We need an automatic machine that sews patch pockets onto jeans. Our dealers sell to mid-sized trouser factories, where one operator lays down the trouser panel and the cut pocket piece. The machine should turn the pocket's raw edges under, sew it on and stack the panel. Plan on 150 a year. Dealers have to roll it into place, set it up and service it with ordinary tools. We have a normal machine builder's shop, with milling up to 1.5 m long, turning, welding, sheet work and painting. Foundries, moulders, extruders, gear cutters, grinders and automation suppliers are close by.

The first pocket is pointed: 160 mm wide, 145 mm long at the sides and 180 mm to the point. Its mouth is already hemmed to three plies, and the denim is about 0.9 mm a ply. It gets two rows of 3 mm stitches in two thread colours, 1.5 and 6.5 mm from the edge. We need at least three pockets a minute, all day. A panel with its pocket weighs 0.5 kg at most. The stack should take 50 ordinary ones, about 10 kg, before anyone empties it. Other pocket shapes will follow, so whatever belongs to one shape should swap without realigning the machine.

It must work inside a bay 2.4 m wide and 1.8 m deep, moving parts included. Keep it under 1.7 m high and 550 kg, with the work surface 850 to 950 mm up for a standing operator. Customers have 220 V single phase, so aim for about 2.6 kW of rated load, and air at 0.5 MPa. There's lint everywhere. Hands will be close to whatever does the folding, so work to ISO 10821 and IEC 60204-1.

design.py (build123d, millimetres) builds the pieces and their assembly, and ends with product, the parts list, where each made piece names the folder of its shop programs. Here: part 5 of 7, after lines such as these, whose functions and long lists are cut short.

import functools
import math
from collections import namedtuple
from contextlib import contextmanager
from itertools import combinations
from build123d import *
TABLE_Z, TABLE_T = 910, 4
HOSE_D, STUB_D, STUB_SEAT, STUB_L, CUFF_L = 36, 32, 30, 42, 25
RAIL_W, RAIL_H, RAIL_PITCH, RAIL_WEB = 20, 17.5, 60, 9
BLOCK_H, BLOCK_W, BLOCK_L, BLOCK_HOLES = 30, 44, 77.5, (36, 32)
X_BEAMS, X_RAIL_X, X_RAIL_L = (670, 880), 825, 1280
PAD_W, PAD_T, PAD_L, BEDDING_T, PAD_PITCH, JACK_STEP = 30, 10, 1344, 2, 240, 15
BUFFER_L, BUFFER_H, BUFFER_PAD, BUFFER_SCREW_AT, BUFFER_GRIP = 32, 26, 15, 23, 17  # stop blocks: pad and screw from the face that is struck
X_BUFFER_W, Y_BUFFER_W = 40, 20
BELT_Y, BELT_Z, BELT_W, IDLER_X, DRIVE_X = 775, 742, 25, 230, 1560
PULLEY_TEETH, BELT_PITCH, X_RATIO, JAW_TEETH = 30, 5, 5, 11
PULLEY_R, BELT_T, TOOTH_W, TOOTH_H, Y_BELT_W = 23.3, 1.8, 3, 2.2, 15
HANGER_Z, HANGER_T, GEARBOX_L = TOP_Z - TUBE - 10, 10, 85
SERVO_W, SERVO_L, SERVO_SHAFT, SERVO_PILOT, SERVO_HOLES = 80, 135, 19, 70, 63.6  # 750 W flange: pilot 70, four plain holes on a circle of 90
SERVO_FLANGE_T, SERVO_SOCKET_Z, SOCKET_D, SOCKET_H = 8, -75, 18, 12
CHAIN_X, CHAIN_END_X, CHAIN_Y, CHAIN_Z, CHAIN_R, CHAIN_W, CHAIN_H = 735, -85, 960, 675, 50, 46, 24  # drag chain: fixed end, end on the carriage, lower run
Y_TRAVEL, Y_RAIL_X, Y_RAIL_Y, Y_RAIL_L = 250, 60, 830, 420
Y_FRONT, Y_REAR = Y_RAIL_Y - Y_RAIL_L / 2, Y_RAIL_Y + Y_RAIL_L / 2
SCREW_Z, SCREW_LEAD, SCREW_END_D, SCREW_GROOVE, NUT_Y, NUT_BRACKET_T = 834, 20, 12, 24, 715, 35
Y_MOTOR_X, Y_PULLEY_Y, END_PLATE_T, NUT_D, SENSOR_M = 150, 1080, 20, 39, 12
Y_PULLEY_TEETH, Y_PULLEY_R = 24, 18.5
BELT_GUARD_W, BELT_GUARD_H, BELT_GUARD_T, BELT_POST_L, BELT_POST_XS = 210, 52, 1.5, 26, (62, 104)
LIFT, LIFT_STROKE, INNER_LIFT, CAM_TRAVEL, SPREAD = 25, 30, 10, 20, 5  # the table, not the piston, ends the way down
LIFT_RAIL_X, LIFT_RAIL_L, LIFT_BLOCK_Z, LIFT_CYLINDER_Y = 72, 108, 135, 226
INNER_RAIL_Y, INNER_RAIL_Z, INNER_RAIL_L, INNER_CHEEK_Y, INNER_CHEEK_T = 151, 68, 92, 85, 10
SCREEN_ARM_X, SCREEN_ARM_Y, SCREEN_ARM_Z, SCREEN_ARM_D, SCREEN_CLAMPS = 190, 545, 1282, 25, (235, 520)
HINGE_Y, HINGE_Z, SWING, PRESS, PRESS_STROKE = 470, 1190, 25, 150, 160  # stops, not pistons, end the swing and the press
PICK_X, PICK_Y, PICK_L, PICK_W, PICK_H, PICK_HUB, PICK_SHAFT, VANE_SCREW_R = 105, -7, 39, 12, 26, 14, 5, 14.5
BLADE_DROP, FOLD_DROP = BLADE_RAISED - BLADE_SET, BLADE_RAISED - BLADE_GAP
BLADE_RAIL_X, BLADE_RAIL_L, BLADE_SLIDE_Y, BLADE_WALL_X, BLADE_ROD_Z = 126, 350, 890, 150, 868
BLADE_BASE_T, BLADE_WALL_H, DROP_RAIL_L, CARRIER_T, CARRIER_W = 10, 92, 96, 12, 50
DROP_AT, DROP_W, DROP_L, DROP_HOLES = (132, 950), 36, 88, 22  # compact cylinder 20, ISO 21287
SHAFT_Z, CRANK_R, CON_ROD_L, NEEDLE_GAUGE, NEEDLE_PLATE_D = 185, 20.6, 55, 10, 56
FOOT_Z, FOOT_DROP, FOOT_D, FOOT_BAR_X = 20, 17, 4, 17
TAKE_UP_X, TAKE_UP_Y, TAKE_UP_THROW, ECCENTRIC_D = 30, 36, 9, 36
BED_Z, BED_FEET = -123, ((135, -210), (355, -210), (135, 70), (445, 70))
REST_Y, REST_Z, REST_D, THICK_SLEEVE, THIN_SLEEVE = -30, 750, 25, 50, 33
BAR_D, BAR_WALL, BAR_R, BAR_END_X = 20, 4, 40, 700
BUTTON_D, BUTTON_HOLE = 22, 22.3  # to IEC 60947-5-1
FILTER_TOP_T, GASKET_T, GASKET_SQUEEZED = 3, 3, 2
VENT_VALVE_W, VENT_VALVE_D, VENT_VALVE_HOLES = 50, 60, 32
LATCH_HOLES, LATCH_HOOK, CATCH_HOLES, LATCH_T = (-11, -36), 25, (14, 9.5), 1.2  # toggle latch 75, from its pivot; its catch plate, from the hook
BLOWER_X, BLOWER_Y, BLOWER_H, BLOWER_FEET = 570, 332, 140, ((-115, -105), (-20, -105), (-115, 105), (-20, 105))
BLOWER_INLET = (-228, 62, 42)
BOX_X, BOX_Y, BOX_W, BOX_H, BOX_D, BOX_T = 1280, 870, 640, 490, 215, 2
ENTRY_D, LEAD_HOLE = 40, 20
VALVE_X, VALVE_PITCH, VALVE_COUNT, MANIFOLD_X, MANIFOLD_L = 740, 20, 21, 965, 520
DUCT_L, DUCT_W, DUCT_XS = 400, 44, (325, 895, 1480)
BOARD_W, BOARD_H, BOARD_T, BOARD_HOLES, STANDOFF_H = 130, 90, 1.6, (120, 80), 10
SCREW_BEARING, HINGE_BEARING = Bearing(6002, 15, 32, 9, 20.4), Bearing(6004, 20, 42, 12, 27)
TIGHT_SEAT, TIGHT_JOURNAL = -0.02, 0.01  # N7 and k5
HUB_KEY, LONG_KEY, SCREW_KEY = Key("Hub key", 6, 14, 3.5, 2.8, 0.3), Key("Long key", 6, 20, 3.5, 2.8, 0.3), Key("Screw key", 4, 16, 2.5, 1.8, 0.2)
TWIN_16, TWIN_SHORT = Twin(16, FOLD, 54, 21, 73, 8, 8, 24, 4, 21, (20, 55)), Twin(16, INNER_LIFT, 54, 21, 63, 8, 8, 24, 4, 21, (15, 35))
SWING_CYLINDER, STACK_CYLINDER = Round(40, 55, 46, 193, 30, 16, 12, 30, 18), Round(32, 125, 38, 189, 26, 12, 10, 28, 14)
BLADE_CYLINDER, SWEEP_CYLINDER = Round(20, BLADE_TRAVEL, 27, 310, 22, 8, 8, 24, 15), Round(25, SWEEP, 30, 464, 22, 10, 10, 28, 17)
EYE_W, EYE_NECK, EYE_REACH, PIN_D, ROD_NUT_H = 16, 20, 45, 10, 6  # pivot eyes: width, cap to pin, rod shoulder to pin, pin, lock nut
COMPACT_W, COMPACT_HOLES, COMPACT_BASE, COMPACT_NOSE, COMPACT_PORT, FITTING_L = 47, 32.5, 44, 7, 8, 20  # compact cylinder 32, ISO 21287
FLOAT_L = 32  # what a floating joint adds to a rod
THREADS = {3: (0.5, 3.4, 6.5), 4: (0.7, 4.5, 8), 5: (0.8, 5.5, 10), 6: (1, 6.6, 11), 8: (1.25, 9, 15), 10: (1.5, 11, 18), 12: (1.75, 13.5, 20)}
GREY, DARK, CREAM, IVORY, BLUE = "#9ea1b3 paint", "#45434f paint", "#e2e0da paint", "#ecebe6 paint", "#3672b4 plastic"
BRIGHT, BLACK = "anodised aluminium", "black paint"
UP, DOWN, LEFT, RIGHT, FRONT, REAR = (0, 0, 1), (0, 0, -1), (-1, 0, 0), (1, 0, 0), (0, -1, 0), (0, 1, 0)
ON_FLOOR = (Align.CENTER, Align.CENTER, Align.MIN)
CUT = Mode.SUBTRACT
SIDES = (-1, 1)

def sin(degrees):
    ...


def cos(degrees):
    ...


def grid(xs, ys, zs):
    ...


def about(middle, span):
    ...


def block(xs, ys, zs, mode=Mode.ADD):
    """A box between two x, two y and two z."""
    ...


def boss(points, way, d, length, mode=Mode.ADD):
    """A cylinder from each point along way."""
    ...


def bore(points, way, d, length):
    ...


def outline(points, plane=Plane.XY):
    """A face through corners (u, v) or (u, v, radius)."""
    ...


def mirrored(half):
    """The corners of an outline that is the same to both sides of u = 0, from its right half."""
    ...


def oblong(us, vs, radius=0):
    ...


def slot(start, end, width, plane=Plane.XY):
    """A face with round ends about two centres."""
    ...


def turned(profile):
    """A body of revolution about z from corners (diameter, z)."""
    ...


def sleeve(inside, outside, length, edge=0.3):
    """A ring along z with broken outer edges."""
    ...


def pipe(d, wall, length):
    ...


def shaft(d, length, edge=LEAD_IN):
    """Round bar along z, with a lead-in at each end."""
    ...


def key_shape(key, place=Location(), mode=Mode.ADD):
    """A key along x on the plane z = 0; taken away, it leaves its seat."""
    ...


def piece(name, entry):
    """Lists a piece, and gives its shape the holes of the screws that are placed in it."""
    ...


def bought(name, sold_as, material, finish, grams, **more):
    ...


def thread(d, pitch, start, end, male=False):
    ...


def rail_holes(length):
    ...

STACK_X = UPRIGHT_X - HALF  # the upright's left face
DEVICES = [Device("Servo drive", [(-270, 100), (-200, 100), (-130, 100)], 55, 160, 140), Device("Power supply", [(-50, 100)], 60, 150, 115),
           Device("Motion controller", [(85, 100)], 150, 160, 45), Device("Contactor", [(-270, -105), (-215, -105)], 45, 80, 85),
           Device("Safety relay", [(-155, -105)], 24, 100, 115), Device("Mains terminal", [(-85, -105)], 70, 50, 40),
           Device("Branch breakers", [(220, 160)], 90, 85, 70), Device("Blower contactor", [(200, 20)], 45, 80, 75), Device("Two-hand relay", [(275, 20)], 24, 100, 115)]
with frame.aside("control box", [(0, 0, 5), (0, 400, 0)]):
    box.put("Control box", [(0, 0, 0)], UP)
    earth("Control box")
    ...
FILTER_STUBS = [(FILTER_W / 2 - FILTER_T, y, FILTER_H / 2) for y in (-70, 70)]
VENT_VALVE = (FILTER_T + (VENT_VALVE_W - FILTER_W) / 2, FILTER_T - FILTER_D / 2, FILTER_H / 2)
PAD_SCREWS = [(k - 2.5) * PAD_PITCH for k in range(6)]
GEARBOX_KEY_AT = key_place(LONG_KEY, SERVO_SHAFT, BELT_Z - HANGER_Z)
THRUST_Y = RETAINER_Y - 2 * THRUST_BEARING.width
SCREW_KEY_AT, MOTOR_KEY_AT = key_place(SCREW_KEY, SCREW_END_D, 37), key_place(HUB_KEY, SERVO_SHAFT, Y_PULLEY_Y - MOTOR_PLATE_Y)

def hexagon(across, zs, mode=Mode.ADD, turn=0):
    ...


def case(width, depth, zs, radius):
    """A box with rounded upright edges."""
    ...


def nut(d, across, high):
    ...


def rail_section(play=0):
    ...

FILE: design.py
def profile_rail(length):
    with BuildPart() as part:
        extrude(rail_section(), length / 2, both=True)
        with Locations(*grid(rail_holes(length), [0], [RAIL_H])):
            CounterBoreHole(3, 4.75, RAIL_H - RAIL_WEB)
    return part.part


GUIDE = "profile rail guide 20 with its blocks"


@bought("X rail", GUIDE, "steel", "steel", 2825)
def make_x_rail():
    return profile_rail(X_RAIL_L)


@bought("Y rail", GUIDE, "steel", "steel", 930)
def make_y_rail():
    return profile_rail(Y_RAIL_L)

@bought("Lift rail", GUIDE, "steel", "steel", 240)
def make_lift_rail():
    return profile_rail(LIFT_RAIL_L)


@bought("Inner rail", GUIDE, "steel", "steel", 205)
def make_inner_rail():
    return profile_rail(INNER_RAIL_L)


@bought("Blade rail", GUIDE, "steel", "steel", 775)
def make_blade_rail():
    return profile_rail(BLADE_RAIL_L)


@bought("Drop rail", GUIDE, "steel", "steel", 210)
def make_drop_rail():
    return profile_rail(DROP_RAIL_L)


@bought("Rail block", GUIDE, "steel", "steel", 300)
def make_rail_block():
    with BuildPart() as part:
        block(about(0, 50.5), about(0, BLOCK_W), (4.6, BLOCK_H))
        block(about(0, BLOCK_L), about(0, BLOCK_W - 1.5), (4.6, BLOCK_H - 1.5))
        extrude(rail_section(0.05), BLOCK_L, both=True, mode=CUT)
    return part.part


@bought("Pad bedding", "steel-filled epoxy resin for chocking machines", "epoxy resin", "grey plastic", 130)
def make_pad_bedding():
    with BuildPart() as part:
        Box(PAD_L, PAD_W, BEDDING_T, align=ON_FLOOR)
        bore([(x + JACK_STEP, 0, 0) for x in PAD_SCREWS], UP, 6, BEDDING_T)
    return part.part


def sold_buffer(name, width, grams):
    return bought(name, f"steel stop block {width} x {BUFFER_H} x {BUFFER_L} for M8, faced with {BUFFER_PAD} mm of polyurethane 95 Shore A", "steel", "#d8b83c plastic", grams)


def stop_block(width):  # steel and pad are drawn as one, with the pad's face at x = 0
    with BuildPart() as part:
        extrude(outline(oblong((0, BUFFER_L), about(0, width), 1)), BUFFER_H)
        with Locations((BUFFER_SCREW_AT, 0, BUFFER_H)):
            CounterBoreHole(THREADS[8][1] / 2, 7, BUFFER_H - BUFFER_GRIP)
    return part.part


@sold_buffer("End buffer", X_BUFFER_W, 140)
def make_end_buffer():
    return stop_block(X_BUFFER_W)


@sold_buffer("Y buffer", Y_BUFFER_W, 60)
def make_y_buffer():
    return stop_block(Y_BUFFER_W)


@bought("Guard standoff", f"male-female hexagon standoff M4 x {BELT_POST_L} + 6, 7 across flats, steel", "steel", "zinc steel", 8, threads=[thread(4, 0.7, (0, 0, -1), (0, 0, -6), True)])
def make_guard_standoff():
    with BuildPart() as part:
        hexagon(7, (0, BELT_POST_L))
        turned([(0, 0), (3.1, 0), (3.1, -1), (4, -1), (4, -6), (0, -6)])
    return part.part


@bought("Home switch", "inductive switch M12 x 1, 24 V, PNP, 4 mm", "brass", "nickel", 30, threads=[thread(SENSOR_M, 1, (0, 0, 0), (0, 0, -58), True)])
def make_home_switch():
    with BuildPart() as part:
        boss([(0, 0, 0)], DOWN, SENSOR_M, 58)
    return part.part


@bought("Switch nut", "lock nut M12 x 1", "brass", "nickel", 4, threads=[thread(SENSOR_M, 1, (0, 0, 0), (0, 0, 4))])
def make_switch_nut():
    return nut(SENSOR_M, 17, 4)


@bought("Chain end", "end bracket of a drag chain 18 x 40, radius 50", "PA6", "black plastic", 15)
def make_chain_end():  # the chain's links between its two ends aren't drawn
    with BuildPart() as part:
        block(about(0, 30), about(0, CHAIN_W), (0, CHAIN_H))
        block(about(0, 30), about(0, CHAIN_W - 6), (3, CHAIN_H), CUT)
    return part.part


SERVO = "AC servo motor 80, 220 V 750 W, 2.39 N m, 3000 rpm, with a 17-bit encoder and a keyed socket"
GEARED_SERVO = f"{SERVO} and a planetary gearbox {X_RATIO} : 1"


def servo_stator():
    with BuildPart() as part:
        case(SERVO_W, SERVO_W, (-SERVO_FLANGE_T, 0), 5)
        boss([(0, 0, 0)], UP, SERVO_PILOT, 3)
        extrude(outline(mirrored([(16, -40), (40, -16), (40, 16), (16, 40)]), Plane.XY.offset(-SERVO_FLANGE_T)), 25 + SERVO_FLANGE_T - SERVO_L)
        boss([(-SERVO_W / 2, 0, SERVO_SOCKET_Z)], LEFT, SOCKET_D, SOCKET_H)
        boss([(0, 0, 25 - SERVO_L)], DOWN, 74, 25)
        bore([(0, 0, 3)], DOWN, SERVO_SHAFT + 0.06, SERVO_L - 20)
        bore([(0, 0, -20)], DOWN, 41, 70)
    return part.part


def servo_rotor():
    with BuildPart() as part:
        boss([(0, 0, 30)], DOWN, SERVO_SHAFT, SERVO_L + 5)
        boss([(0, 0, -20.1)], DOWN, 40, 69.8)
        key_shape(HUB_KEY, MOTOR_KEY_AT, CUT)
    return part.part


@bought("X servo stator", GEARED_SERVO, "aluminium", "black paint", 2000)
def make_x_servo_stator():
    return servo_stator()


@bought("X servo rotor", GEARED_SERVO, "steel", "steel", 700)
def make_x_servo_rotor():
    return servo_rotor()


@bought("Y servo stator", SERVO, "aluminium", "black paint", 2000)
def make_y_servo_stator():
    return servo_stator()


@bought("Y servo rotor", SERVO, "steel", "steel", 700)
def make_y_servo_rotor():
    return servo_rotor()


@bought("Gearbox case", GEARED_SERVO, "aluminium", "aluminium", 1400)
def make_gearbox_case():
    with BuildPart() as part:
        for zs in ((-16, 0), (-GEARBOX_L, 16 - GEARBOX_L)):
            case(SERVO_W, SERVO_W, zs, 5)
        boss([(0, 0, 3)], DOWN, SERVO_PILOT, GEARBOX_L - 6)
        bore([(0, 0, 3)], DOWN, SERVO_SHAFT + 0.06, GEARBOX_L + 3)
        bore([(0, 0, -20)], DOWN, 50, 34)
        bore([(0, 0, -GEARBOX_L)], UP, SERVO_PILOT, 3)
    return part.part


@bought("Gearbox output", GEARED_SERVO, "steel", "steel", 700)
def make_gearbox_output():
    with BuildPart() as part:
        boss([(0, 0, -20.1)], UP, SERVO_SHAFT, 80)
        boss([(0, 0, -20.1)], DOWN, 49, 33.8)
        boss([(0, 0, -50)], DOWN, SERVO_SHAFT, 4.9)
        key_shape(LONG_KEY, GEARBOX_KEY_AT, CUT)
    return part.part


def pulley(width, radius=PULLEY_R):
    """Teeth of 5 mm between two flanges."""
    half, flange = width / 2, round(2 * radius + 5)  # pulleys and belts are drawn without their teeth
    turned([(0, -half - 2), (flange, -half - 2), (flange, -half - 0.5), (2 * radius, -half - 0.5), (2 * radius, half + 0.5), (flange, half + 0.5), (flange, half + 2), (0, half + 2)])


def pulley_bore(d, key):
    Hole(d / 2 + 0.01)
    block((0, d / 2 + key.way), about(0, key.width), about(0, 60), CUT)


PULLEY, Y_PULLEY = f"timing pulley HTD {BELT_PITCH}M, {PULLEY_TEETH} teeth", f"hubless toothed pulley HTD {BELT_PITCH}M, {Y_PULLEY_TEETH} teeth"


@bought("X drive pulley", f"{PULLEY}, 25 mm belt, bore 19, keyway", "aluminium", "aluminium", 140)
def make_x_drive_pulley():
    with BuildPart() as part:
        pulley(BELT_W)
        boss([(0, 0, BELT_W / 2)], UP, 32, 15)
        pulley_bore(SERVO_SHAFT, LONG_KEY)
    return part.part


@bought("Screw pulley", f"{Y_PULLEY}, 15 mm belt, bore 12, keyway", "aluminium", "aluminium", 55)
def make_screw_pulley():
    with BuildPart() as part:
        pulley(Y_BELT_W, Y_PULLEY_R)
        bore([(0, Y_PULLEY_R, 0)], FRONT, 5, 5)
        pulley_bore(SCREW_END_D, SCREW_KEY)
    return part.part


@bought("Motor pulley", f"{Y_PULLEY}, 15 mm belt, bore 19, keyway", "aluminium", "aluminium", 45)
def make_motor_pulley():
    with BuildPart() as part:
        pulley(Y_BELT_W, Y_PULLEY_R)
        bore([(0, Y_PULLEY_R, 0)], FRONT, 5, 5)
        pulley_bore(SERVO_SHAFT, HUB_KEY)
    return part.part


IDLER_UNIT = f"idler on two sealed bearings, {PULLEY}, 25 mm belt"


@bought("Idler wheel", IDLER_UNIT, "aluminium", "aluminium", 150)
def make_idler_wheel():
    with BuildPart() as part:
        pulley(BELT_W)
        Hole(9.03)
    return part.part


@bought("Idler sleeve", IDLER_UNIT, "steel", "steel", 70)
def make_idler_sleeve():
    low, gap = HANGER_Z + HANGER_T - BELT_Z, BELT_W / 2 + 2.1
    with BuildPart() as part:
        turned([(10.2, low), (28, low), (28, -gap), (18, -gap), (18, gap), (24, gap), (24, 17), (10.2, 17)])
    return part.part


def belt(ends, width, radius=PULLEY_R):
    with BuildPart() as part:
        extrude(slot((ends[0], 0), (ends[1], 0), 2 * (radius + BELT_T)), width / 2, both=True)
        extrude(slot((ends[0], 0), (ends[1], 0), 2 * radius), width / 2, both=True, mode=CUT)
    return part.part


@bought("X belt", f"timing belt HTD 5M, 25 wide, steel cords, endless, {2 * (DRIVE_X - IDLER_X) + PULLEY_TEETH * BELT_PITCH} long", "rubber", "black rubber", 290)
def make_x_belt():
    return belt((0, DRIVE_X - IDLER_X), BELT_W)


@bought("Y belt", f"timing belt HTD 5M, 15 wide, endless, {2 * Y_MOTOR_X + Y_PULLEY_TEETH * BELT_PITCH} long", "rubber", "black rubber", 28)
def make_y_belt():
    return belt(about(0, Y_MOTOR_X), Y_BELT_W, Y_PULLEY_R)


BALL_SCREW = f"ball screw 20 x {SCREW_LEAD} with its flanged nut and machined ends"


@bought("Ball screw", BALL_SCREW, "steel", "steel", 1050, threads=[thread(15, 1, (0, 0, 18), (0, 0, 26), True)])
def make_ball_screw():
    front, journal = Y_FRONT - THRUST_Y, SCREW_BEARING.bore + TIGHT_JOURNAL
    with BuildPart() as part:
        turned([(0, front - 9), (14, front - 9), (journal, front - 8.5), (journal, front), (20, front), (20, 0), (journal, 0), (journal, 18), (15, 18), (15, 26),
                (SCREW_END_D, 26), (SCREW_END_D, 47.5), (SCREW_END_D - 1, 48), (0, 48)])
        key_shape(SCREW_KEY, SCREW_KEY_AT, CUT)
    return part.part


@bought("Ball nut", BALL_SCREW, "steel", "steel", 330)
def make_ball_nut():
    with BuildPart() as part:
        boss([(0, 0, 0)], UP, 62, 10)
        block(about(0, 62), about(0, 46), (0, 10), Mode.INTERSECT)
        boss([(0, 0, 0)], DOWN, NUT_D, 37)
        Hole(10.03)
    return part.part


@bought("Bearing lock nut", "self-locking bearing nut M15 x 1", "steel", "blackened steel", 14, threads=[thread(15, 1, (0, 0, 0), (0, 0, 8))])
def make_bearing_lock_nut():
    with BuildPart() as part:
        hexagon(22, (1, 8))
        boss([(0, 0, 0)], UP, 20, 1)
        Hole(7.5)
    return part.part


# ---------------------------------------------------------------- Bought pieces: air cylinders; each rod is drawn in


def twin_name(size):
    return f"twin-rod air cylinder {size.bore} x {size.stroke}, with speed controllers and reed switches"


def twin_rods(size, z):
    return grid(about(0, size.pitch), [size.thick / 2], [z])


def twin_body(size):
    with BuildPart() as part:
        extrude(outline(oblong(about(0, size.width), (0, size.thick), 2)), -size.length)
        bore(twin_rods(size, 0), DOWN, size.rod + 0.06, 6)
        bore(twin_rods(size, -6), DOWN, size.rod + 3, size.stroke + 4)
        bore(twin_rods(size, -size.length), UP, size.bore - 2, 2)
        block(about(0, 4), (size.thick - 3, size.thick), (-size.length, 0), CUT)
    return part.part


def twin_rod(size):
    with BuildPart() as part:
        extrude(outline(oblong(about(0, size.width - 2), (1, size.thick - 1), 2), Plane.XY.offset(1)), size.plate)
        boss(twin_rods(size, 1), DOWN, size.rod, size.stroke + 7)
        boss(twin_rods(size, -6 - size.stroke), DOWN, size.rod + 2.9, 4)
    return part.part


@bought("Folding cylinder body", twin_name(TWIN_16), "aluminium", "aluminium", 190)
def make_folding_cylinder_body():
    return twin_body(TWIN_16)


@bought("Folding cylinder rod", twin_name(TWIN_16), "steel", "steel", 70)
def make_folding_cylinder_rod():
    return twin_rod(TWIN_16)


@bought("Cam cylinder body", twin_name(TWIN_16), "aluminium", "aluminium", 190)
def make_cam_cylinder_body():
    return twin_body(TWIN_16)


@bought("Cam cylinder rod", twin_name(TWIN_16), "steel", "steel", 70)
def make_cam_cylinder_rod():
    return twin_rod(TWIN_16)


@bought("Inner lift cylinder body", twin_name(TWIN_SHORT), "aluminium", "aluminium", 130)
def make_inner_lift_cylinder_body():
    return twin_body(TWIN_SHORT)


@bought("Inner lift cylinder rod", twin_name(TWIN_SHORT), "steel", "steel", 60)
def make_inner_lift_cylinder_rod():
    return twin_rod(TWIN_SHORT)


DROP_CYLINDER = f"three-position compact air cylinder ISO 21287 20 x {BLADE_DROP - FOLD_DROP} / {BLADE_DROP}, with speed controllers and reed switches"
DROP_PORTS = (-COMPACT_PORT, -DROP_L / 2, COMPACT_PORT - DROP_L)


@bought("Drop cylinder body", DROP_CYLINDER, "aluminium", "aluminium", 250)
def make_drop_cylinder_body():
    """Its second piston, which holds the blade at the height for folding, isn't drawn."""
    with BuildPart() as part:
        case(DROP_W, DROP_W, (-DROP_L, 0), 4)
        boss(grid([0], [DROP_W / 2], DROP_PORTS), REAR, 10, FITTING_L)
        bore([(0, 0, 0)], DOWN, 10.06, 12)
        bore([(0, 0, -12)], DOWN, 20, BLADE_DROP + 8)
    return part.part


@bought("Drop cylinder rod", DROP_CYLINDER, "steel", "chrome", 45, threads=[thread(8, 1.25, (0, 0, 3), (0, 0, 30), True)])
def make_drop_cylinder_rod():
    piston = -12 - BLADE_DROP
    with BuildPart() as part:
        turned([(0, piston - 8), (19.9, piston - 8), (19.9, piston), (10, piston), (10, 3), (8, 3), (8, 30), (0, 30)])
    return part.part


def compact_name(stroke):
    return f"compact air cylinder ISO 21287 32 x {stroke}, with speed controllers, a pilot check valve and reed switches"


def compact_body(stroke):
    length, half = COMPACT_BASE + stroke, COMPACT_W / 2
    with BuildPart() as part:
        case(COMPACT_W, COMPACT_W, (-length, 0), 6)
        for side in SIDES:
            block((side * half, side * (half - 3)), about(0, 10), (-length, 0), CUT)
            block(about(0, 10), (side * half, side * (half - 3)), (-length, 0), CUT)
        boss(grid([0], [half - 3], (-COMPACT_PORT, COMPACT_PORT - length)), REAR, 10, FITTING_L + 3)
        bore([(0, 0, 0)], DOWN, 12.06, 17)
        bore([(0, 0, -17)], DOWN, 32, stroke + 10)
    return part.part


def compact_rod(stroke):
    with BuildPart() as part:
        boss([(0, 0, COMPACT_NOSE)], DOWN, 12, COMPACT_NOSE + 17 + stroke)
        boss([(0, 0, -17 - stroke)], DOWN, 31.9, 10)
    return part.part


@bought("Lift cylinder body", compact_name(LIFT_STROKE), "aluminium", "aluminium", 260)
def make_lift_cylinder_body():
    return compact_body(LIFT_STROKE)


@bought("Lift cylinder rod", compact_name(LIFT_STROKE), "steel", "chrome", 65)
def make_lift_cylinder_rod():
    return compact_rod(LIFT_STROKE)


@bought("Press cylinder body", compact_name(PRESS_STROKE), "aluminium", "aluminium", 590)
def make_press_cylinder_body():
    return compact_body(PRESS_STROKE)


@bought("Press cylinder rod", compact_name(PRESS_STROKE), "steel", "chrome", 185)
def make_press_cylinder_rod():
    return compact_rod(PRESS_STROKE)


def round_name(size):
    cushions = f"adjustable air cushions of {size.cushion} mm at both ends, " if size.cushion else ""
    return f"round air cylinder {size.bore} x {size.stroke}, with {cushions}speed controllers and reed switches"


def nose_thread(size):
    return [thread(size.nose, 1.5, (0, 0, 0), (0, 0, 20), True)]


def rod_thread(size, male=True, start=None):
    start = size.reach if start is None else start
    return [thread(size.thread, 1.25, (0, 0, start), (0, 0, start + 20), male)]


def round_body(size, eye=False):
    end = (size.length - size.stroke - 10) / 2
    with BuildPart() as part:
        turned([(0, -size.length), (size.cap, -size.length), (size.cap, 16 - size.length), (size.bore + 2, 16 - size.length), (size.bore + 2, -16),
                (size.cap, -16), (size.cap, 0), (size.nose, 0), (size.nose, 20), (0, 20)])
        bore([(0, 0, 20)], DOWN, size.rod + 0.06, 20 + end)
        bore([(0, 0, -end)], DOWN, size.bore, size.stroke + 10)
        if size.cushion:  # a sunk needle screw in each cap sets it
            bore(grid([0], [size.cap / 2], (-8, 8 - size.length)), FRONT, 5, 2)
        if eye:
            pin = -size.length - EYE_NECK
            extrude(outline(mirrored([(12, pin - 12, 11), (12, -size.length)]), Plane.YZ), EYE_W / 2 - 0.1, both=True)
            bore([(-EYE_W / 2, 0, pin)], RIGHT, PIN_D + 0.03, EYE_W)
    return part.part


def round_rod(size):
    """With its lock nut."""
    piston = -(size.length + size.stroke - 10) / 2
    with BuildPart() as part:
        boss([(0, 0, piston)], DOWN, size.bore - 0.1, 10)
        boss([(0, 0, piston)], UP, size.rod, size.reach - piston)
        boss([(0, 0, size.reach)], UP, size.thread, 20)
        hexagon({8: 13, 10: 17, 12: 19}[size.thread], (size.reach, size.reach + ROD_NUT_H))
    return part.part


EYE_FOOT = ROD_NUT_H - EYE_REACH


def rod_eye(size):
    with BuildPart() as part:
        extrude(outline(mirrored([(9, EYE_FOOT), (9, -18), (13, -12, 6), (13, 13, 12)]), Plane.YZ), EYE_W / 2 - 0.1, both=True)
        bore([(-EYE_W / 2, 0, 0)], RIGHT, PIN_D + 0.03, EYE_W)
        bore([(0, 0, EYE_FOOT)], UP, size.thread, 22)
    return part.part


@bought("Swing cylinder body", round_name(SWING_CYLINDER) + " and a pilot check valve", "aluminium", "aluminium", 620)
def make_swing_cylinder_body():
    return round_body(SWING_CYLINDER, eye=True)


@bought("Swing cylinder rod", round_name(SWING_CYLINDER) + " and a pilot check valve", "steel", "chrome", 260, threads=rod_thread(SWING_CYLINDER))
def make_swing_cylinder_rod():
    return round_rod(SWING_CYLINDER)


@bought("Swing rod eye", "rod eye M12 x 1.25, bushed 10", "steel", "zinc steel", 90, threads=rod_thread(SWING_CYLINDER, False, EYE_FOOT))
def make_swing_rod_eye():
    return rod_eye(SWING_CYLINDER)


@bought("Stacker cylinder body", round_name(STACK_CYLINDER), "stainless steel", "stainless steel", 400)
def make_stacker_cylinder_body():
    return round_body(STACK_CYLINDER, eye=True)


@bought("Stacker cylinder rod", round_name(STACK_CYLINDER), "steel", "chrome", 220, threads=rod_thread(STACK_CYLINDER))
def make_stacker_cylinder_rod():
    return round_rod(STACK_CYLINDER)


@bought("Stacker rod eye", "rod eye M10 x 1.25, bushed 10", "steel", "zinc steel", 90, threads=rod_thread(STACK_CYLINDER, False, EYE_FOOT))
def make_stacker_rod_eye():
    return rod_eye(STACK_CYLINDER)


@bought("Blade cylinder body", round_name(BLADE_CYLINDER), "stainless steel", "stainless steel", 270, threads=nose_thread(BLADE_CYLINDER))
def make_blade_cylinder_body():
    return round_body(BLADE_CYLINDER)


@bought("Blade cylinder rod", round_name(BLADE_CYLINDER), "steel", "chrome", 140, threads=rod_thread(BLADE_CYLINDER))
def make_blade_cylinder_rod():
    return round_rod(BLADE_CYLINDER)


@bought("Sweep cylinder body", round_name(SWEEP_CYLINDER), "stainless steel", "stainless steel", 400, threads=nose_thread(SWEEP_CYLINDER))
def make_sweep_cylinder_body():
    return round_body(SWEEP_CYLINDER)


@bought("Sweep cylinder rod", round_name(SWEEP_CYLINDER), "steel", "chrome", 300, threads=rod_thread(SWEEP_CYLINDER))
def make_sweep_cylinder_rod():
    return round_rod(SWEEP_CYLINDER)


def sold_joint(name, size, grams):
    return bought(name, f"floating rod joint M{size.thread} x 1.25, for 1 mm of offset and 4 degrees", "steel", "zinc steel", grams,
                  threads=[thread(size.thread, 1.25, (0, 0, 0), (0, 0, 16)), thread(size.thread, 1.25, (0, 0, FLOAT_L), (0, 0, FLOAT_L + 12), True)])


def floating_joint(size):
    with BuildPart() as part:
        hexagon(size.thread + 7, (0, 10))
        turned([(0, 10), (size.cap - 4, 10), (size.cap - 4, 26), (0, 26)])
        hexagon(size.thread + 5, (26, FLOAT_L))
        boss([(0, 0, FLOAT_L)], UP, size.thread, 12)
        bore([(0, 0, 0)], UP, size.thread, 16)
    return part.part


@sold_joint("Blade rod joint", BLADE_CYLINDER, 70)
def make_blade_rod_joint():
    return floating_joint(BLADE_CYLINDER)


@sold_joint("Sweep rod joint", SWEEP_CYLINDER, 90)
def make_sweep_rod_joint():
    return floating_joint(SWEEP_CYLINDER)


@bought("Nose nut", "hexagon nose nut M22 x 1.5", "steel", "zinc steel", 16, threads=[thread(SWEEP_CYLINDER.nose, 1.5, (0, 0, 0), (0, 0, 8))])
def make_nose_nut():
    return nut(SWEEP_CYLINDER.nose, 27, 8)


VANE = "vane air actuator 15, 90 degrees, 0.32 N m"


@bought("Pick actuator body", VANE, "aluminium", "aluminium", 50)
def make_pick_actuator_body():
    with BuildPart() as part:
        shaft(34, 22)
        bore([(0, 0, 0)], UP, PICK_SHAFT + 0.06, 18)
        bore([(0, 0, 7)], UP, 14, 8)
    return part.part


@bought("Pick actuator rod", VANE, "steel", "steel", 9)
def make_pick_actuator_rod():
    with BuildPart() as part:
        boss([(0, 0, 17)], DOWN, PICK_SHAFT, 31)
        boss([(0, 0, 7.1)], UP, 13.9, 7.8)
    return part.part


def sold_knob(name, words, d, length, grams):
    return bought(name, f"knurled thumb screw M{d} x {length}, {words}", "steel", "nickel", grams, threads=[thread(d, THREADS[d][0], (0, 0, 0), (0, 0, -length), True)])


def tall_knob(length):
    with BuildPart() as part:
        turned([(0, -length), (5, -length), (5, 0), (10, 0), (10, 7.5), (20, 7.5, 0.5), (20, 11.5, 1), (0, 11.5)])
    return part.part


@sold_knob("Pick knob", "with collar, head 20 x 11.5", 5, 12, 16)
def make_pick_knob():
    return tall_knob(12)


@sold_knob("Jig knob", "with collar, head 20 x 11.5", 5, 18, 17)
def make_jig_knob():
    return tall_knob(18)


@sold_knob("Strip knob", "flat, head 16 x 3.5", 4, 8, 6)
def make_strip_knob():
    with BuildPart() as part:
        turned([(0, -8), (4, -8), (4, 0), (16, 0, 0.4), (16, 3.5, 0.4), (0, 3.5)])
    return part.part


@bought("Tube manifold", "air junction block with eight push-in fittings for 4 mm tube", "PBT", "#24449c plastic", 110)
def make_tube_manifold():
    with BuildPart() as part:
        case(70, 46, (0, 22), 3)
        boss(grid((-27, -15, 15, 27), (-8, 8), [22]), UP, 10, 16)
    return part.part


@bought("Laser marker", "line laser 650 nm 1 mW, 24 V, class 2, on its bracket", "aluminium", BLACK, 35)
def make_laser_marker():
    with BuildPart() as part:
        block((-20, 8), (-2, 0), about(0, 16))
        block((-6, 6), (-12, -2), about(0, 12))
        boss([(0, -10, 4)], (0, -cos(60), -sin(60)), 12, 30)
    return part.part


@bought("Thick sleeve", "foam grip tube 25 x 50", "foam", BLUE, 70)
def make_thick_sleeve():
    with BuildPart() as part:
        sleeve(REST_D, THICK_SLEEVE, STACK_X - 8 - BAR_END_X, 2)
    return part.part


@bought("Thin sleeve", "foam grip tube 25 x 33", "foam", BLUE, 20)
def make_thin_sleeve():
    with BuildPart() as part:
        sleeve(REST_D, THIN_SLEEVE, 515, 1)
    return part.part


# ---------------------------------------------------------------- Bought pieces: the sewing head, one unit

HEAD = ("pattern sewing head BAS-311HN in its two-needle build, with its servo motor, 220 V 550 W, a thread-break sensor, "
        "and air-worked needle shift, presser lift, thread trimmer, wiper and tension release")
HEAD_ARM = ((-10, 62, 44), (42, 62, 50), (74, 118, 50), (390, 122, 50))  # x, underside, half width
HEAD_TOP, HEAD_END, HEAD_SHAFT, BAR_PLAY = 250, 528, 16, 0.06
LUG_D, LUG_PLAY = 4, 0.4
CROSS_Z, CROSS_GUIDE_Y = SHAFT_Z + CRANK_R - CON_ROD_L, 24
SELECT_ROD = (-6, 92)
TAKE_UP_SLOT, TAKE_UP_FACE, TAKE_UP_ZS = (7, 12), -45, (135, 236)


def arm_section(x, low, half, top=HEAD_TOP):
    return outline(mirrored([(half - 16, low, 8), (half, low + 28, 30), (half, top, 12)]), Plane.YZ.offset(x))


def pillar_section(z, left, half):
    return outline([(left, -52, 8), (left + 55, -half, 20), (HEAD_END, -half, 3), (HEAD_END, half, 3), (left + 55, half, 20), (left, 52, 8)], Plane.XY.offset(z))


@bought("Head casting", HEAD, "cast iron", CREAM, 62000)
def make_head_casting():
    with BuildPart() as part:
        loft([pillar_section(-12, 345, 85), pillar_section(142, 345, 85), pillar_section(HEAD_TOP + 2, 362, 80)], ruled=True)
        fillet(part.edges().group_by(Axis.Z)[-1].filter_by(lambda edge: edge.center().X < HEAD_END - 4), 2.5)
        loft([arm_section(*row) for row in HEAD_ARM], ruled=True)
        extrude(outline(mirrored([(49, 205), (60, 235, 10), (60, 385)]), Plane((0, 0, 168), x_dir=FRONT, z_dir=UP)), HEAD_TOP - 182)
        extrude(outline(oblong((115, 375), (-230, 180), 15), Plane.XY.offset(BED_Z)), -BED_Z - TABLE_T)
        block((165, 325), (-230, 180), (BED_Z, BED_Z + 16), CUT)
        extrude(outline(oblong((360, HEAD_END + 30), about(0, 190), 6), Plane.XY.offset(BED_Z)), -BED_Z - 12)
        extrude(outline(mirrored([(32, -75, 24), (32, -TABLE_T, 3)]), Plane.YZ.offset(-45)), 165)
        block((-10, 26), about(0, 66), (68, 222), CUT)
        block((-10, 4.6), about(0, 2 * NEEDLE_GAUGE + 12), (60, 68), CUT)
        block((6, TAKE_UP_X + 4), (-42, 0), about(SHAFT_Z, 74), CUT)
        block((26, TAKE_UP_X + 4), (0, 45), about(SHAFT_Z, 74), CUT)
        block(TAKE_UP_SLOT, (TAKE_UP_FACE, 0), about(SHAFT_Z, 60), CUT)
        block((TAKE_UP_SLOT[0] - 3, TAKE_UP_SLOT[1] + 3), (-52, TAKE_UP_FACE), TAKE_UP_ZS, CUT)
        block((42, 205), (-50, -49), (HEAD_TOP - 15, HEAD_TOP - 14), CUT)
        boss([(26, TAKE_UP_Y, SHAFT_Z)], RIGHT, 6, TAKE_UP_X - 22)
        boss([(0, CROSS_GUIDE_Y, 68)], UP, 8, 154)
        for side in SIDES:  # the lug of the idle needle bar is parked in one of these
            block((4.6, 5.9), (side * 4.1, side * 17), (68, CROSS_Z + 8))
            block((4.6, 5.9), (side * 4.1, side * (NEEDLE_GAUGE + 3)), about(CROSS_Z, LUG_D + 2 * LUG_PLAY), CUT)
        bore([(FOOT_BAR_X, 0, 68)], DOWN, 6 + BAR_PLAY, 10)
        bore([(26, 0, SHAFT_Z)], RIGHT, HEAD_SHAFT + BAR_PLAY, HEAD_END)
        bore([(SELECT_ROD[0] + 4, 33, SELECT_ROD[1])], REAR, 14, 20)
        bore([(0, 0, -TABLE_T)], DOWN, 30, 40)
    return part.part


@bought("Head face plate", HEAD, "aluminium", CREAM, 450)
def make_head_face_plate():
    x, low, half = HEAD_ARM[0]
    with BuildPart() as part:
        loft([arm_section(x, low, half), arm_section(x - 14, low + 2, half - 2, HEAD_TOP - 2), arm_section(x - 20, low + 8, half - 8, HEAD_TOP - 8)], ruled=True)
        bore(grid([x - 20], about(0, 48), [228]), RIGHT, 9, 3)
    return part.part


@bought("Head motor cover", HEAD, "ABS", "#4c4a66 plastic", 900)
def make_head_motor_cover():
    step, back = HEAD_END + 30, 668
    with BuildPart() as part:
        extrude(outline([(HEAD_END, -12), (step, -12), (step, -90), (step + 15, -90, 6), (back, 0, 20), (back, HEAD_TOP, 35), (HEAD_END, HEAD_TOP)], Plane.XZ), 78, both=True)
        fillet([edge for edge in part.edges() if abs(edge.center().Y) > 77 and edge.center().X > step + 3], 5)
        block((HEAD_END, back - 12), about(0, 148), (10, HEAD_TOP - 12), CUT)
        panel = [(HEAD_END + 4, -8), (step + 4, -8), (step + 4, -80), (step + 13, -80, 3), (back - 9, 3, 14), (back - 9, HEAD_TOP - 9, 27), (HEAD_END + 4, HEAD_TOP - 9)]
        extrude(outline(panel, Plane.XZ.offset(78)), -1.5, mode=CUT)
    return part.part


@bought("Head motor stator", HEAD, "steel", "black paint", 2600)
def make_head_motor_stator():
    with BuildPart() as part:
        boss([(0, 0, 0)], UP, 96, 110)
        bore([(0, 0, 0)], UP, HEAD_SHAFT + BAR_PLAY, 105)
        bore([(0, 0, 15)], UP, 51, 70)
    return part.part


@bought("Main shaft", HEAD, "steel", "steel", 2100)
def make_main_shaft():
    with BuildPart() as part:
        boss([(0, 0, 17)], UP, 58, 8.9)
        boss([(0, 0, 17)], UP, HEAD_SHAFT, HEAD_END + 85)
        boss([(0, 0, HEAD_END + 15.1)], UP, 50, 69.8)
        boss([(TAKE_UP_THROW, 0, TAKE_UP_X)], UP, ECCENTRIC_D, 3)
        boss([(0, CRANK_R, 17)], DOWN, 8, 8)
        boss([(0, CRANK_R, 9)], DOWN, 11, 1)
    return part.part


@bought("Connecting rod", HEAD, "steel", "steel", 25)
def make_connecting_rod():
    with BuildPart() as part:
        extrude(slot((0, 0), (0, -CON_ROD_L), 14, Plane.YZ.offset(9.1)), 6.8)
        bore(grid([9], [0], (0, -CON_ROD_L)), RIGHT, 8 + BAR_PLAY, 7)
    return part.part


@bought("Needle crosshead", HEAD, "steel", "steel", 30)
def make_needle_crosshead():
    """Its jaw takes the lug of the bar that stands over the needle hole."""
    with BuildPart() as part:
        block((6, 7.9), (-4, CROSS_GUIDE_Y), about(0, 14))
        block((3.2, 6), about(0, 8), about(0, 14))
        block((3.2, 6), about(0, 8), about(0, LUG_D + LUG_PLAY), CUT)
        boss([(7, 0, 0)], RIGHT, 8, 9)
        block((-6, 7.9), about(CROSS_GUIDE_Y, 12), about(0, 24))
        bore([(0, CROSS_GUIDE_Y, -12)], UP, 8 + BAR_PLAY, 24)
    return part.part


@bought("Needle frame", HEAD, "aluminium", "aluminium", 45)
def make_needle_frame():
    x, z = SELECT_ROD
    ys = (-NEEDLE_GAUGE - 5, 5)
    with BuildPart() as part:
        block((-9.9, -5), ys, (69, 176))
        for low in (69, 164):
            block((-5, 4.5), ys, (low, low + 12))
        bore(grid([0], (0, -NEEDLE_GAUGE), [69]), UP, 6 + BAR_PLAY, 110)
        block((-9.9, -5), (5, 8), about(z, 6))
        boss([(x - 1, 5, z)], REAR, 4, 30)
    return part.part


@bought("Needle frame cylinder", HEAD, "aluminium", "aluminium", 25)
def make_needle_frame_cylinder():
    x, z = SELECT_ROD
    with BuildPart() as part:
        boss([(x + 4, 33, z)], REAR, 14, 20)
        bore([(x - 1, 33, z)], REAR, 4 + BAR_PLAY, 2 + NEEDLE_GAUGE)
    return part.part


@bought("Needle bar", HEAD, "steel", "chrome", 35)
def make_needle_bar():
    """With a needle DPx17."""
    with BuildPart() as part:
        turned([(0, 22), (1.2, 26), (1.2, 54), (6, 54), (6, 220), (0, 220)])
        boss([(0, 0, CROSS_Z)], RIGHT, LUG_D, 5.5)
    return part.part


@bought("Needle plate", HEAD, "steel", "blackened steel", 75)
def make_needle_plate():
    with BuildPart() as part:
        pipe(NEEDLE_PLATE_D, (NEEDLE_PLATE_D - 2.4) / 2, TABLE_T)
    return part.part


@bought("Presser foot", HEAD, "steel", "chrome", 22)
def make_presser_foot():  # its hop at each stitch isn't drawn
    """A ring small enough for the seam slot; its shank slants away over the clamp."""
    piston = 96 - FOOT_Z
    with BuildPart() as part:
        boss([(0, 0, 0)], UP, FOOT_D, 1.5)
        extrude(outline([(1.2, 0), (2.8, 0), (2.8, 5.5), (FOOT_BAR_X + 1, 16), (FOOT_BAR_X + 1, 19), (FOOT_BAR_X - 3, 19), (1.2, 6.5)], Plane.XZ), 1, both=True)
        boss([(FOOT_BAR_X, 0, 16)], UP, 6, piston - 16)
        boss([(FOOT_BAR_X, 0, piston)], DOWN, 9.9, 6)
        bore([(0, 0, 0)], UP, 2.2, 1.5)
    return part.part


@bought("Presser cylinder", HEAD, "aluminium", "aluminium", 10)
def make_presser_cylinder():
    with BuildPart() as part:
        turned([(6 + BAR_PLAY, 68), (14, 68), (14, 99), (0, 99), (0, 96), (10, 96), (10, 90 - FOOT_DROP), (6 + BAR_PLAY, 90 - FOOT_DROP)])
    return part.part


@bought("Take-up lever", HEAD, "steel", "chrome", 30)
def make_take_up_lever():
    """Rocked by the main shaft's eccentric, and cranked to its slot."""
    nose, ends, eye_x = -TAKE_UP_Y - 36, [(y, 0) for y in about(-TAKE_UP_Y, 2 * TAKE_UP_THROW + 1)], sum(TAKE_UP_SLOT) / 2 - 1.5
    with BuildPart() as part:
        extrude(outline([(6, -6, 5), (6, 6, 5), (-20, 22, 10), (-55, 22, 10), (nose - 3, 3), (nose - 3, -3), (-55, -22, 10), (-20, -22, 10)], Plane.YZ.offset(TAKE_UP_X)), 3)
        extrude(slot(*ends, ECCENTRIC_D + BAR_PLAY, Plane.YZ.offset(TAKE_UP_X)), 3, mode=CUT)
        block((eye_x, TAKE_UP_X), (nose - 3, nose), about(0, 6))
        extrude(slot((nose - 3, 0), (nose - 20, 0), 6, Plane.YZ.offset(eye_x)), 3)
        bore([(TAKE_UP_X, 0, 0)], RIGHT, 6 + BAR_PLAY, 3)
        bore([(eye_x, nose - 20, 0)], RIGHT, 2.5, 3)
    return part.part


@bought("Take-up guard", HEAD, "steel", CREAM, 40)
def make_take_up_guard():
    low, high = TAKE_UP_ZS
    with BuildPart() as part:
        extrude(outline([(TAKE_UP_FACE, low), (TAKE_UP_FACE, high), (-62, high - 10, 12), (-62, low + 16, 12)], Plane.YZ.offset(TAKE_UP_SLOT[0] - 3)), TAKE_UP_SLOT[1] - TAKE_UP_SLOT[0] + 6)
        block(TAKE_UP_SLOT, (-62, TAKE_UP_FACE), (low + 8, high - 6), CUT)
    return part.part


@bought("Head screw", HEAD, "steel", "chrome", 0.8)
def make_head_screw():
    with BuildPart() as part:
        turned([(0, 0), (7.5, 0), (7.5, 2.5, 1), (0, 2.5)])
        block(about(0, 8), about(0, 1), (1.5, 2.5), CUT)
    return part.part


@bought("Arm thread guide", HEAD, "steel", "chrome", 5)
def make_arm_thread_guide():
    with BuildPart() as part:
        extrude(slot((0, 0), (14, 18), 7), 1.5)
        boss([(0, 0, 0)], UP, 10, 4)
        bore([(14, 18, 0)], UP, 3, 1.5)
    return part.part


@bought("Winder lever", HEAD, "steel", "blackened steel", 8)
def make_winder_lever():
    with BuildPart() as part:
        extrude(outline([(-3, 0), (3, 0), (22, 34, 2), (17, 37, 2)], Plane.XZ), 3, both=True)
    return part.part


@bought("Head socket", HEAD, "PA6", "black plastic", 20)
def make_head_socket():
    """Keyed, with its plug in."""
    with BuildPart() as part:
        case(30, 30, (0, 3), 3)
        boss([(0, 0, 3)], UP, 24, SOCKET_H - 3)
    return part.part


@bought("Thread tension", HEAD, "steel", "chrome", 45)
def make_thread_tension():
    with BuildPart() as part:
        turned([(0, 0), (20, 0), (20, 6), (28, 8), (28, 12), (12, 14), (12, 22), (22, 22), (20, 36, 2), (0, 36)])
    return part.part


@bought("Head plug", HEAD, "rubber", "black rubber", 3)
def make_head_plug():
    with BuildPart() as part:
        turned([(0, 0), (18, 0), (16, 3), (0, 3.5)])
    return part.part


@bought("Oil window", HEAD, "PC", "chrome", 12)
def make_oil_window():
    with BuildPart() as part:
        turned([(0, 0), (38, 0), (36, 4), (28, 4), (18, 10, 8), (0, 10)])
    return part.part


@bought("Stitch counter window", HEAD, "PC", "grey plastic", 6)
def make_stitch_counter_window():
    with BuildPart() as part:
        case(38, 18, (0, 2), 3)
    return part.part


@bought("Thread guide", HEAD, "steel", "chrome", 25)
def make_thread_guide():
    with BuildPart() as part:
        turned([(0, 0), (12, 0), (12, 14), (22, 16), (22, 24, 2), (0, 24)])
    return part.part


@bought("Presser screw", HEAD, "steel", "chrome", 30)
def make_presser_screw():
    with BuildPart() as part:
        turned([(0, 0), (18, 0), (18, 6), (11, 6), (11, 26), (18, 26), (18, 36, 1), (0, 36)])
    return part.part


# ---------------------------------------------------------------- Bought pieces: suction and air


@bought("Blower", "side channel blower 220 V 400 W, 80 m3/h, with silencers and a thermal protector", "aluminium", "aluminium", 12000)
def make_blower():
    h = BLOWER_H
    with BuildPart() as part:
        revolve(outline([(0, h), (0, h + 128, 24), (75, h + 128, 30), (75, h + 70, 10), (62, h + 50, 10), (62, h)], Plane.XZ), Axis((0, 0, h), RIGHT))
        revolve(outline([(0, h), (0, h + 58), (-125, h + 58), (-125, h + 68), (-200, h + 68, 14), (-200, h)], Plane.XZ), Axis((0, 0, h), RIGHT))
        for turn in range(0, 180, 15):
            with Locations(Pos(-62.5, 0, h) * Rot(X=turn)):
                Box(125, 134, 3)
        for turn in range(30, 360, 60):
            boss([(22, 128 * cos(turn), h + 128 * sin(turn))], RIGHT, 18, 28)
        for y, _, z in grid(range(-44, 45, 11), [0], [0]):
            reach = math.sqrt(52 ** 2 - y ** 2)
            block((-200, -196), about(y, 7), about(h, 2 * round(reach)), CUT)
        for z in range(-33, 34, 11):
            block((-200, -196), about(0, 96), about(h + z, 3))
        extrude(outline(oblong((-105, -15), about(0, 84), 8), Plane.XY.offset(h + 55)), 58)
        extrude(outline(oblong((-105, -15), about(0, 84), 8), Plane.XY.offset(h + 84)) - outline(oblong((-104, -16), about(0, 82), 7), Plane.XY.offset(h + 84)), 1, mode=CUT)
        boss(grid((-96, -24), about(0, 66), [h + 113]), UP, 8, 2.5)
        boss([(-110, -62, h + 48)], RIGHT, 40, 90)
        boss([(-70, -62, h + 48)], RIGHT, 42, 6)
        boss(grid([20], about(0, 124), [42]), LEFT, 60, 205)
        boss(grid([-30], about(0, 124), [42]), LEFT, 63, 4)
        boss(grid([-185], about(0, 124), [42]), LEFT, STUB_D + 14, 18)
        boss([BLOWER_INLET], RIGHT, STUB_D, CUFF_L)
        bore(grid(BLOWER_INLET[:1], about(0, 124), [42]), RIGHT, STUB_D - 6, 85)
        block((-130, -5), about(0, 230), (0, 4))
        block((-130, -5), about(0, 150), (4, 20))
    return part.part


@bought("Hose clip", "worm-drive hose clip 25-40, on the cuff of a 32 hose", "steel", "zinc steel", 25)
def make_hose_clip():
    with BuildPart() as part:
        boss([(0, 0, 0)], DOWN, HOSE_D, CUFF_L - 1)
        boss([(0, 0, -8)], DOWN, HOSE_D + 1.6, 9)
        boss([(-10, HOSE_D / 2 + 3, -12.5)], RIGHT, 9, 20)
        Hole(STUB_D / 2)
    return part.part


@bought("Lint filter", "wire mesh filter cartridge 60 x 60", "stainless steel", "stainless steel", 90)
def make_lint_filter():
    with BuildPart() as part:
        boss([(0, 0, 0)], DOWN, 60, 60)
        bore([(0, 0, 0)], DOWN, 50, 56)
    return part.part

@bought("Suction valve", "air-piloted vent valve DN 32, open at rest, with a vacuum relief set to 10 kPa", "aluminium", "aluminium", 280)
def make_suction_valve():
    """Open, it lets the blower breathe through the box's side, and the table lets go of the cloth."""
    half = VENT_VALVE_W / 2
    with BuildPart() as part:
        block((-half, half), (0, VENT_VALVE_D), (-half, half))
        boss([(0, 0, 0)], FRONT, 10, 14)
        bore([(-half, FILTER_STUBS[0][1] - VENT_VALVE[1], 0)], RIGHT, STUB_D, VENT_VALVE_W)
    return part.part


def push_in(hole, flange, depth, way_through=0):
    """A plug or bush that is pushed into a hole up to its flange."""
    with BuildPart() as part:
        turned([(way_through, 2), (flange - 2, 2), (flange, 0), (hole + 0.08, 0), (hole + 0.08, 1 - depth), (hole - 1, -depth), (way_through, -depth)])
    return part.part


@bought("Tube plug", "ribbed insert for round tube 25 x 4", "LDPE", "grey plastic", 3)
def make_tube_plug():
    return push_in(REST_D - 2 * BAR_WALL, REST_D, 12)


@bought("Bar plug", "ribbed insert for round tube 20 x 4", "LDPE", "grey plastic", 2)
def make_bar_plug():
    return push_in(BAR_D - 2 * BAR_WALL, BAR_D, 10)


@bought("Arm bush", "cable bush for round tube 25 x 2", "rubber", "black rubber", 4)
def make_arm_bush():
    return push_in(SCREEN_ARM_D - 4, SCREEN_ARM_D, 10, 15)


@bought("Lead bush", f"cable grommet {LEAD_HOLE}", "rubber", "black rubber", 2)
def make_lead_bush():
    return push_in(LEAD_HOLE, LEAD_HOLE + 5, 5, 14)


GLAND = f"cable gland M{ENTRY_D} x 1.5, nylon, with a multi-hole insert"


@bought("Entry gland", GLAND, "PA6", "grey plastic", 55, threads=[thread(ENTRY_D, 1.5, (0, 0, 0), (0, 0, -14), True)])
def make_entry_gland():
    with BuildPart() as part:
        boss([(0, 0, -14)], UP, ENTRY_D, 14)
        hexagon(53, (0, 11))
        turned([(0, 11), (46, 11), (46, 46, 6), (0, 46)])
        hexagon(53, (20, 34))
        Hole(16)
    return part.part


@bought("Gland nut", f"lock nut M{ENTRY_D} x 1.5, nylon", "PA6", "grey plastic", 10, threads=[thread(ENTRY_D, 1.5, (0, 0, 0), (0, 0, 9.5))])
def make_gland_nut():
    return nut(ENTRY_D, 50, 9.5)


@bought("Mains plug", "earthed mains plug 250 V 32 A to IEC 60309, with its cord grip, on a cord of 3 x 4 mm2", "PA6", "#2c5ca8 plastic", 190)
def make_mains_plug():
    with BuildPart() as part:
        turned([(0, 0), (24, 0), (34, 28), (56, 55), (56, 145), (50, 145), (50, 100), (0, 100)])
        boss([(-11, -6, 100), (11, -6, 100), (0, 12, 100)], UP, 6, 38)
    return part.part


@bought("Earth stud", "weld stud M5 x 12, ISO 13918 PT, steel 4.8, copper plated", "steel", "copper", 2, threads=[thread(5, 0.8, (0, 0, 1), (0, 0, 12), True)])
def make_earth_stud():
    with BuildPart() as part:
        turned([(0, 0), (6.5, 0), (6.5, 1), (5, 1), (5, 12), (0, 12)])
    return part.part


@bought("Earth terminal", "insulated ring lug for M5, crimped on 2.5 mm2", "copper", "tin", 1)
def make_earth_terminal():
    with BuildPart() as part:
        boss([(0, 0, 0)], UP, 9.5, 0.8)
        block((0, 9), about(0, 4), (0, 0.8))
        boss([(7.3, 0, 2)], RIGHT, 4.9, 10.5)
        Hole(2.65)
    return part.part


@piece("Earth nut", {"bought": "ISO4032 M5"})
def make_earth_nut():
    return nut(5, 8, 4.7)


@bought("Lid latch", "over-centre latch 75 long with a wire bail, 750 N", "steel", "zinc steel", 28)
def make_lid_latch():
    with BuildPart() as part:
        block(about(0, 17), (-47, 5), (0, 15))
        block(about(0, 10), (-42, -5), (LATCH_T, 15), CUT)
        bail = outline(oblong(about(0, 25), (-5, LATCH_HOOK + 3), 2)) - outline(oblong(about(0, 19), (-2, LATCH_HOOK)))
        extrude(Pos(0, 0, 4.5) * bail, 3)
    return part.part


@bought("Latch catch", "hook plate 25 wide for the over-centre latch", "steel", "zinc steel", 4)
def make_latch_catch():
    with BuildPart() as part:
        block(about(0, 25), (-2, 14.3), (0, LATCH_T))
        block(about(0, 12.5), (-2, 0), (0, 12.4))
    return part.part


MANIFOLD_PORTS = [VALVE_X + VALVE_PITCH * k for k in range(VALVE_COUNT, VALVE_COUNT + 3)]  # air, valves, inputs


@bought("Valve manifold", "manifold of twenty 5/2 solenoid valves, 24 V 2.5 W each, with a soft-start dump valve, three regulator plates and a module of 32 inputs",
        "aluminium", "aluminium", 4900)
def make_valve_manifold():
    with BuildPart() as part:
        block(about(0, MANIFOLD_L), about(0, 50), (0, 5))
        block(about(0, MANIFOLD_L - 36), about(0, 50), (5, 28))
        with Locations(*[(VALVE_X + VALVE_PITCH * k - MANIFOLD_X, -12, 43) for k in range(VALVE_COUNT)]):
            Box(VALVE_PITCH - 2, 74, 30)
        block((MANIFOLD_PORTS[0] - MANIFOLD_X - 9, MANIFOLD_L / 2 - 18), about(0, 50), (28, 58))
        boss([(x - MANIFOLD_X, -25, 17) for x in MANIFOLD_PORTS], FRONT, 14, SOCKET_H)
    return part.part


REGULATOR = "filter regulator G1/4 with its gauge, 0 to 1 MPa"


@bought("Filter regulator", REGULATOR, "aluminium", "aluminium", 520)
def make_filter_regulator():
    with BuildPart() as part:
        block((-50, -10), (0, 2), (-60, 12))
        block((-55, 25), (-30, 10), (-85, -45))
        boss([(0, -10, -45)], UP, 32, 18)
        boss([(0, -10, -85)], DOWN, 34, 60)
        boss([(-55, -10, -70)], LEFT, 20, 50)
        boss([(25, -10, -65)], RIGHT, 14, 20)
    return part.part


@bought("Pressure gauge", REGULATOR, "steel", "white plastic", 60)
def make_pressure_gauge():
    with BuildPart() as part:
        boss([(0, -30, -70)], FRONT, 12, 10)
        boss([(0, -40, -70)], FRONT, 42, 22)
        bore([(0, -62, -70)], REAR, 37, 2)
    return part.part


@bought("Blow gun", "air blow gun on its hook", "PA6", "black plastic", 160)
def make_blow_gun():
    with BuildPart() as part:
        block((-45, 10), (0, 2), about(0, 32))
        extrude(outline([(-29, 22, 4), (-85, 22, 4), (-85, 2, 3), (-52, -4, 6), (-50, -95, 4), (-29, -95, 4)], Plane.XZ), 22)
        boss([(-85, -11, 13)], (-cos(12), 0, sin(12)), 8, 40)
        boss([(-40, -11, -95)], DOWN, 17, 45)
    return part.part


# ---------------------------------------------------------------- Bought pieces: controls


@bought("Wiring duct", "slotted wiring duct 44 x 44 with its lid", "PVC", "#c4c4cb plastic", 190)
def make_wiring_duct():
    with BuildPart() as part:
        Box(DUCT_L, DUCT_W, DUCT_W, align=ON_FLOOR)
        block(about(0, DUCT_L), about(0, DUCT_W - 4), (2, DUCT_W - 2), CUT)
        with Locations((0, 0, DUCT_W / 2)), GridLocations(15, 1, DUCT_L // 15 - 1, 1):
            Box(6, DUCT_W, 28, mode=CUT)
        bore(grid(about(0, DUCT_L - 100), [0], [DUCT_W]), DOWN, 9, 2)
    return part.part


def device(size):
    """A unit of the control box, with a lug at each end."""
    with BuildPart() as part:
        case(size.width, size.height, (0, size.depth), 2)
        case(min(size.width, 30), size.height + 32, (0, 2), 2)
    return part.part


@bought("Servo drive", "AC servo drive 220 V 750 W, 5.1 A, 15 A peak, with safe torque off, a dynamic brake and keyed sockets", "aluminium", "black plastic", 1300)
def make_servo_drive():
    size = DEVICES[0]
    with BuildPart() as part:
        add(device(size))
        with Locations((0, 0, size.depth)), GridLocations(1, 48, 1, 3):
            Box(18, 36, 8, align=ON_FLOOR)
    return part.part


@bought("Power supply", "enclosed power supply 220 V to 24 V, 6.5 A", "aluminium", "aluminium", 700)
def make_power_supply():
    return device(DEVICES[1])


@bought("Motion controller", "three-axis motion controller, 24 V, 24 inputs, 32 outputs and a bus for the manifold's inputs", "steel", "grey paint", 800)
def make_motion_controller():
    return device(DEVICES[2])


@bought("Contactor", "contactor 25 A, coil 24 V", "PA6", "grey plastic", 480)
def make_contactor():
    return device(DEVICES[3])


@bought("Safety relay", "two-channel safety relay, 24 V, with contacts delayed by 0.2 s", "PA6", "yellow plastic", 190)
def make_safety_relay():
    return device(DEVICES[4])


@bought("Mains terminal", "mains terminal block with its line filter and earth bar, 250 V 25 A", "PA6", "grey plastic", 250)
def make_mains_terminal():
    return device(DEVICES[5])


@bought("Branch breakers", "five miniature circuit breakers 1P+N: 10 A for each drive, 4 A for the blower, 2 A for the 24 V supply", "PA6", "grey plastic", 600)
def make_branch_breakers():
    return device(DEVICES[6])


@bought("Blower contactor", "contactor 9 A, coil 24 V", "PA6", "grey plastic", 340)
def make_blower_contactor():
    return device(DEVICES[7])


@bought("Two-hand relay", "two-hand control relay, 24 V, ISO 13851 type IIIC", "PA6", "yellow plastic", 200)
def make_two_hand_relay():
    return device(DEVICES[8])


@bought("Door gasket", f"self-adhesive closed-cell foam strip 10 x {GASKET_T}", "foam", "black rubber", 10)
def make_door_gasket():
    with BuildPart() as part:
        case(BOX_W, BOX_H - 1, (-GASKET_T, 0), 4)
        fillet(part.edges().group_by(Axis.Z)[-1], BOX_T)
        block(about(0, BOX_W - 20), about(0, BOX_H - 21), (-GASKET_T, 0), CUT)
    return part.part


@bought("Cable tie", "cable tie 4.8 on its self-adhesive mount", "PA6", "white plastic", 4)
def make_cable_tie():
    with BuildPart() as part:
        block((-15, 10), (-3, 0), about(0, 25))
        extrude(outline(oblong((-23, 23), (-51, -3), 12)) - outline(oblong((-21.8, 21.8), (-49.8, -4.2), 10.8)), 2.4, both=True)
    return part.part


@bought("Board standoff", "male-female hexagon standoff M3 x 10 + 6, 5.5 across flats, brass", "brass", "brass", 2.2,
        threads=[thread(3, 0.5, (0, 0, -0.75), (0, 0, -6), True)])
def make_board_standoff():
    with BuildPart() as part:
        turned([(0, 0), (5.6, 0), (6.5, 0.45), (6.5, STANDOFF_H - 0.45), (5.6, STANDOFF_H), (3, STANDOFF_H), (3, STANDOFF_H - 6), (0, STANDOFF_H - 6)])
        hexagon(5.5, (0, STANDOFF_H), Mode.INTERSECT, 30)
        turned([(0, 0), (2.35, 0), (2.35, -0.75), (3, -0.75), (3, -5.7), (2.4, -6), (0, -6)])
    return part.part


@piece("Standoff nut", {"bought": "ISO4032 M3"})
def make_standoff_nut():
    return nut(3, 5.5, 2.4)


@bought("Filter fan", "fan 80 x 25, 24 V 2 W, with its guard and filter", "PBT", "black plastic", 110)
def make_filter_fan():
    with BuildPart() as part:
        case(80, 80, (0, 25), 4)
        bore([(0, 0, 0)], UP, 76, 23)
        with Locations((0, 0, 24)), GridLocations(8, 1, 7, 1):
            Box(5, 50, 2, mode=CUT)
    return part.part


ISOLATOR = "enclosed mains isolator 2-pole 250 V 25 A, lockable"


@bought("Isolator box", ISOLATOR, "PC", "white plastic", 190)
def make_isolator_box():
    with BuildPart() as part:
        case(66, 76, (0, 52), 5)
        case(24, 98, (0, 2), 2)
        boss([(20, -38, 25)], FRONT, 18, 16)
    return part.part


@bought("Isolator dial", ISOLATOR, "PC", "#f0b422 plastic", 15)
def make_isolator_dial():
    with BuildPart() as part:
        turned([(0, 52), (62, 52), (60, 66, 2), (0, 66)])
    return part.part


@bought("Isolator handle", ISOLATOR, "PC", "#d0281e plastic", 15)
def make_isolator_handle():
    with BuildPart() as part:
        boss([(0, 0, 66)], UP, 44, 6)
        case(12, 50, (72, 86), 4)
    return part.part


@bought("Breaker box", "residual-current and overcurrent breaker (RCBO) 250 V C20, 30 mA, in its box", "PC", "#25285a plastic", 380)
def make_breaker_box():
    with BuildPart() as part:
        case(76, 96, (0, 48), 4)
        case(24, 118, (0, 2), 2)
        case(36, 44, (48, 56), 2)
    return part.part


START = "mushroom push button 22, 24 V, 1 NO and 1 NC"
BUTTON_THREAD = [thread(BUTTON_D, 1, (0, 0, 0), (0, 0, -12), True)]


def button_stem():
    turned([(0, -36), (20, -36), (20, -12), (BUTTON_D, -12), (BUTTON_D, 0), (29, 0), (29, 10, 1), (0, 10)])
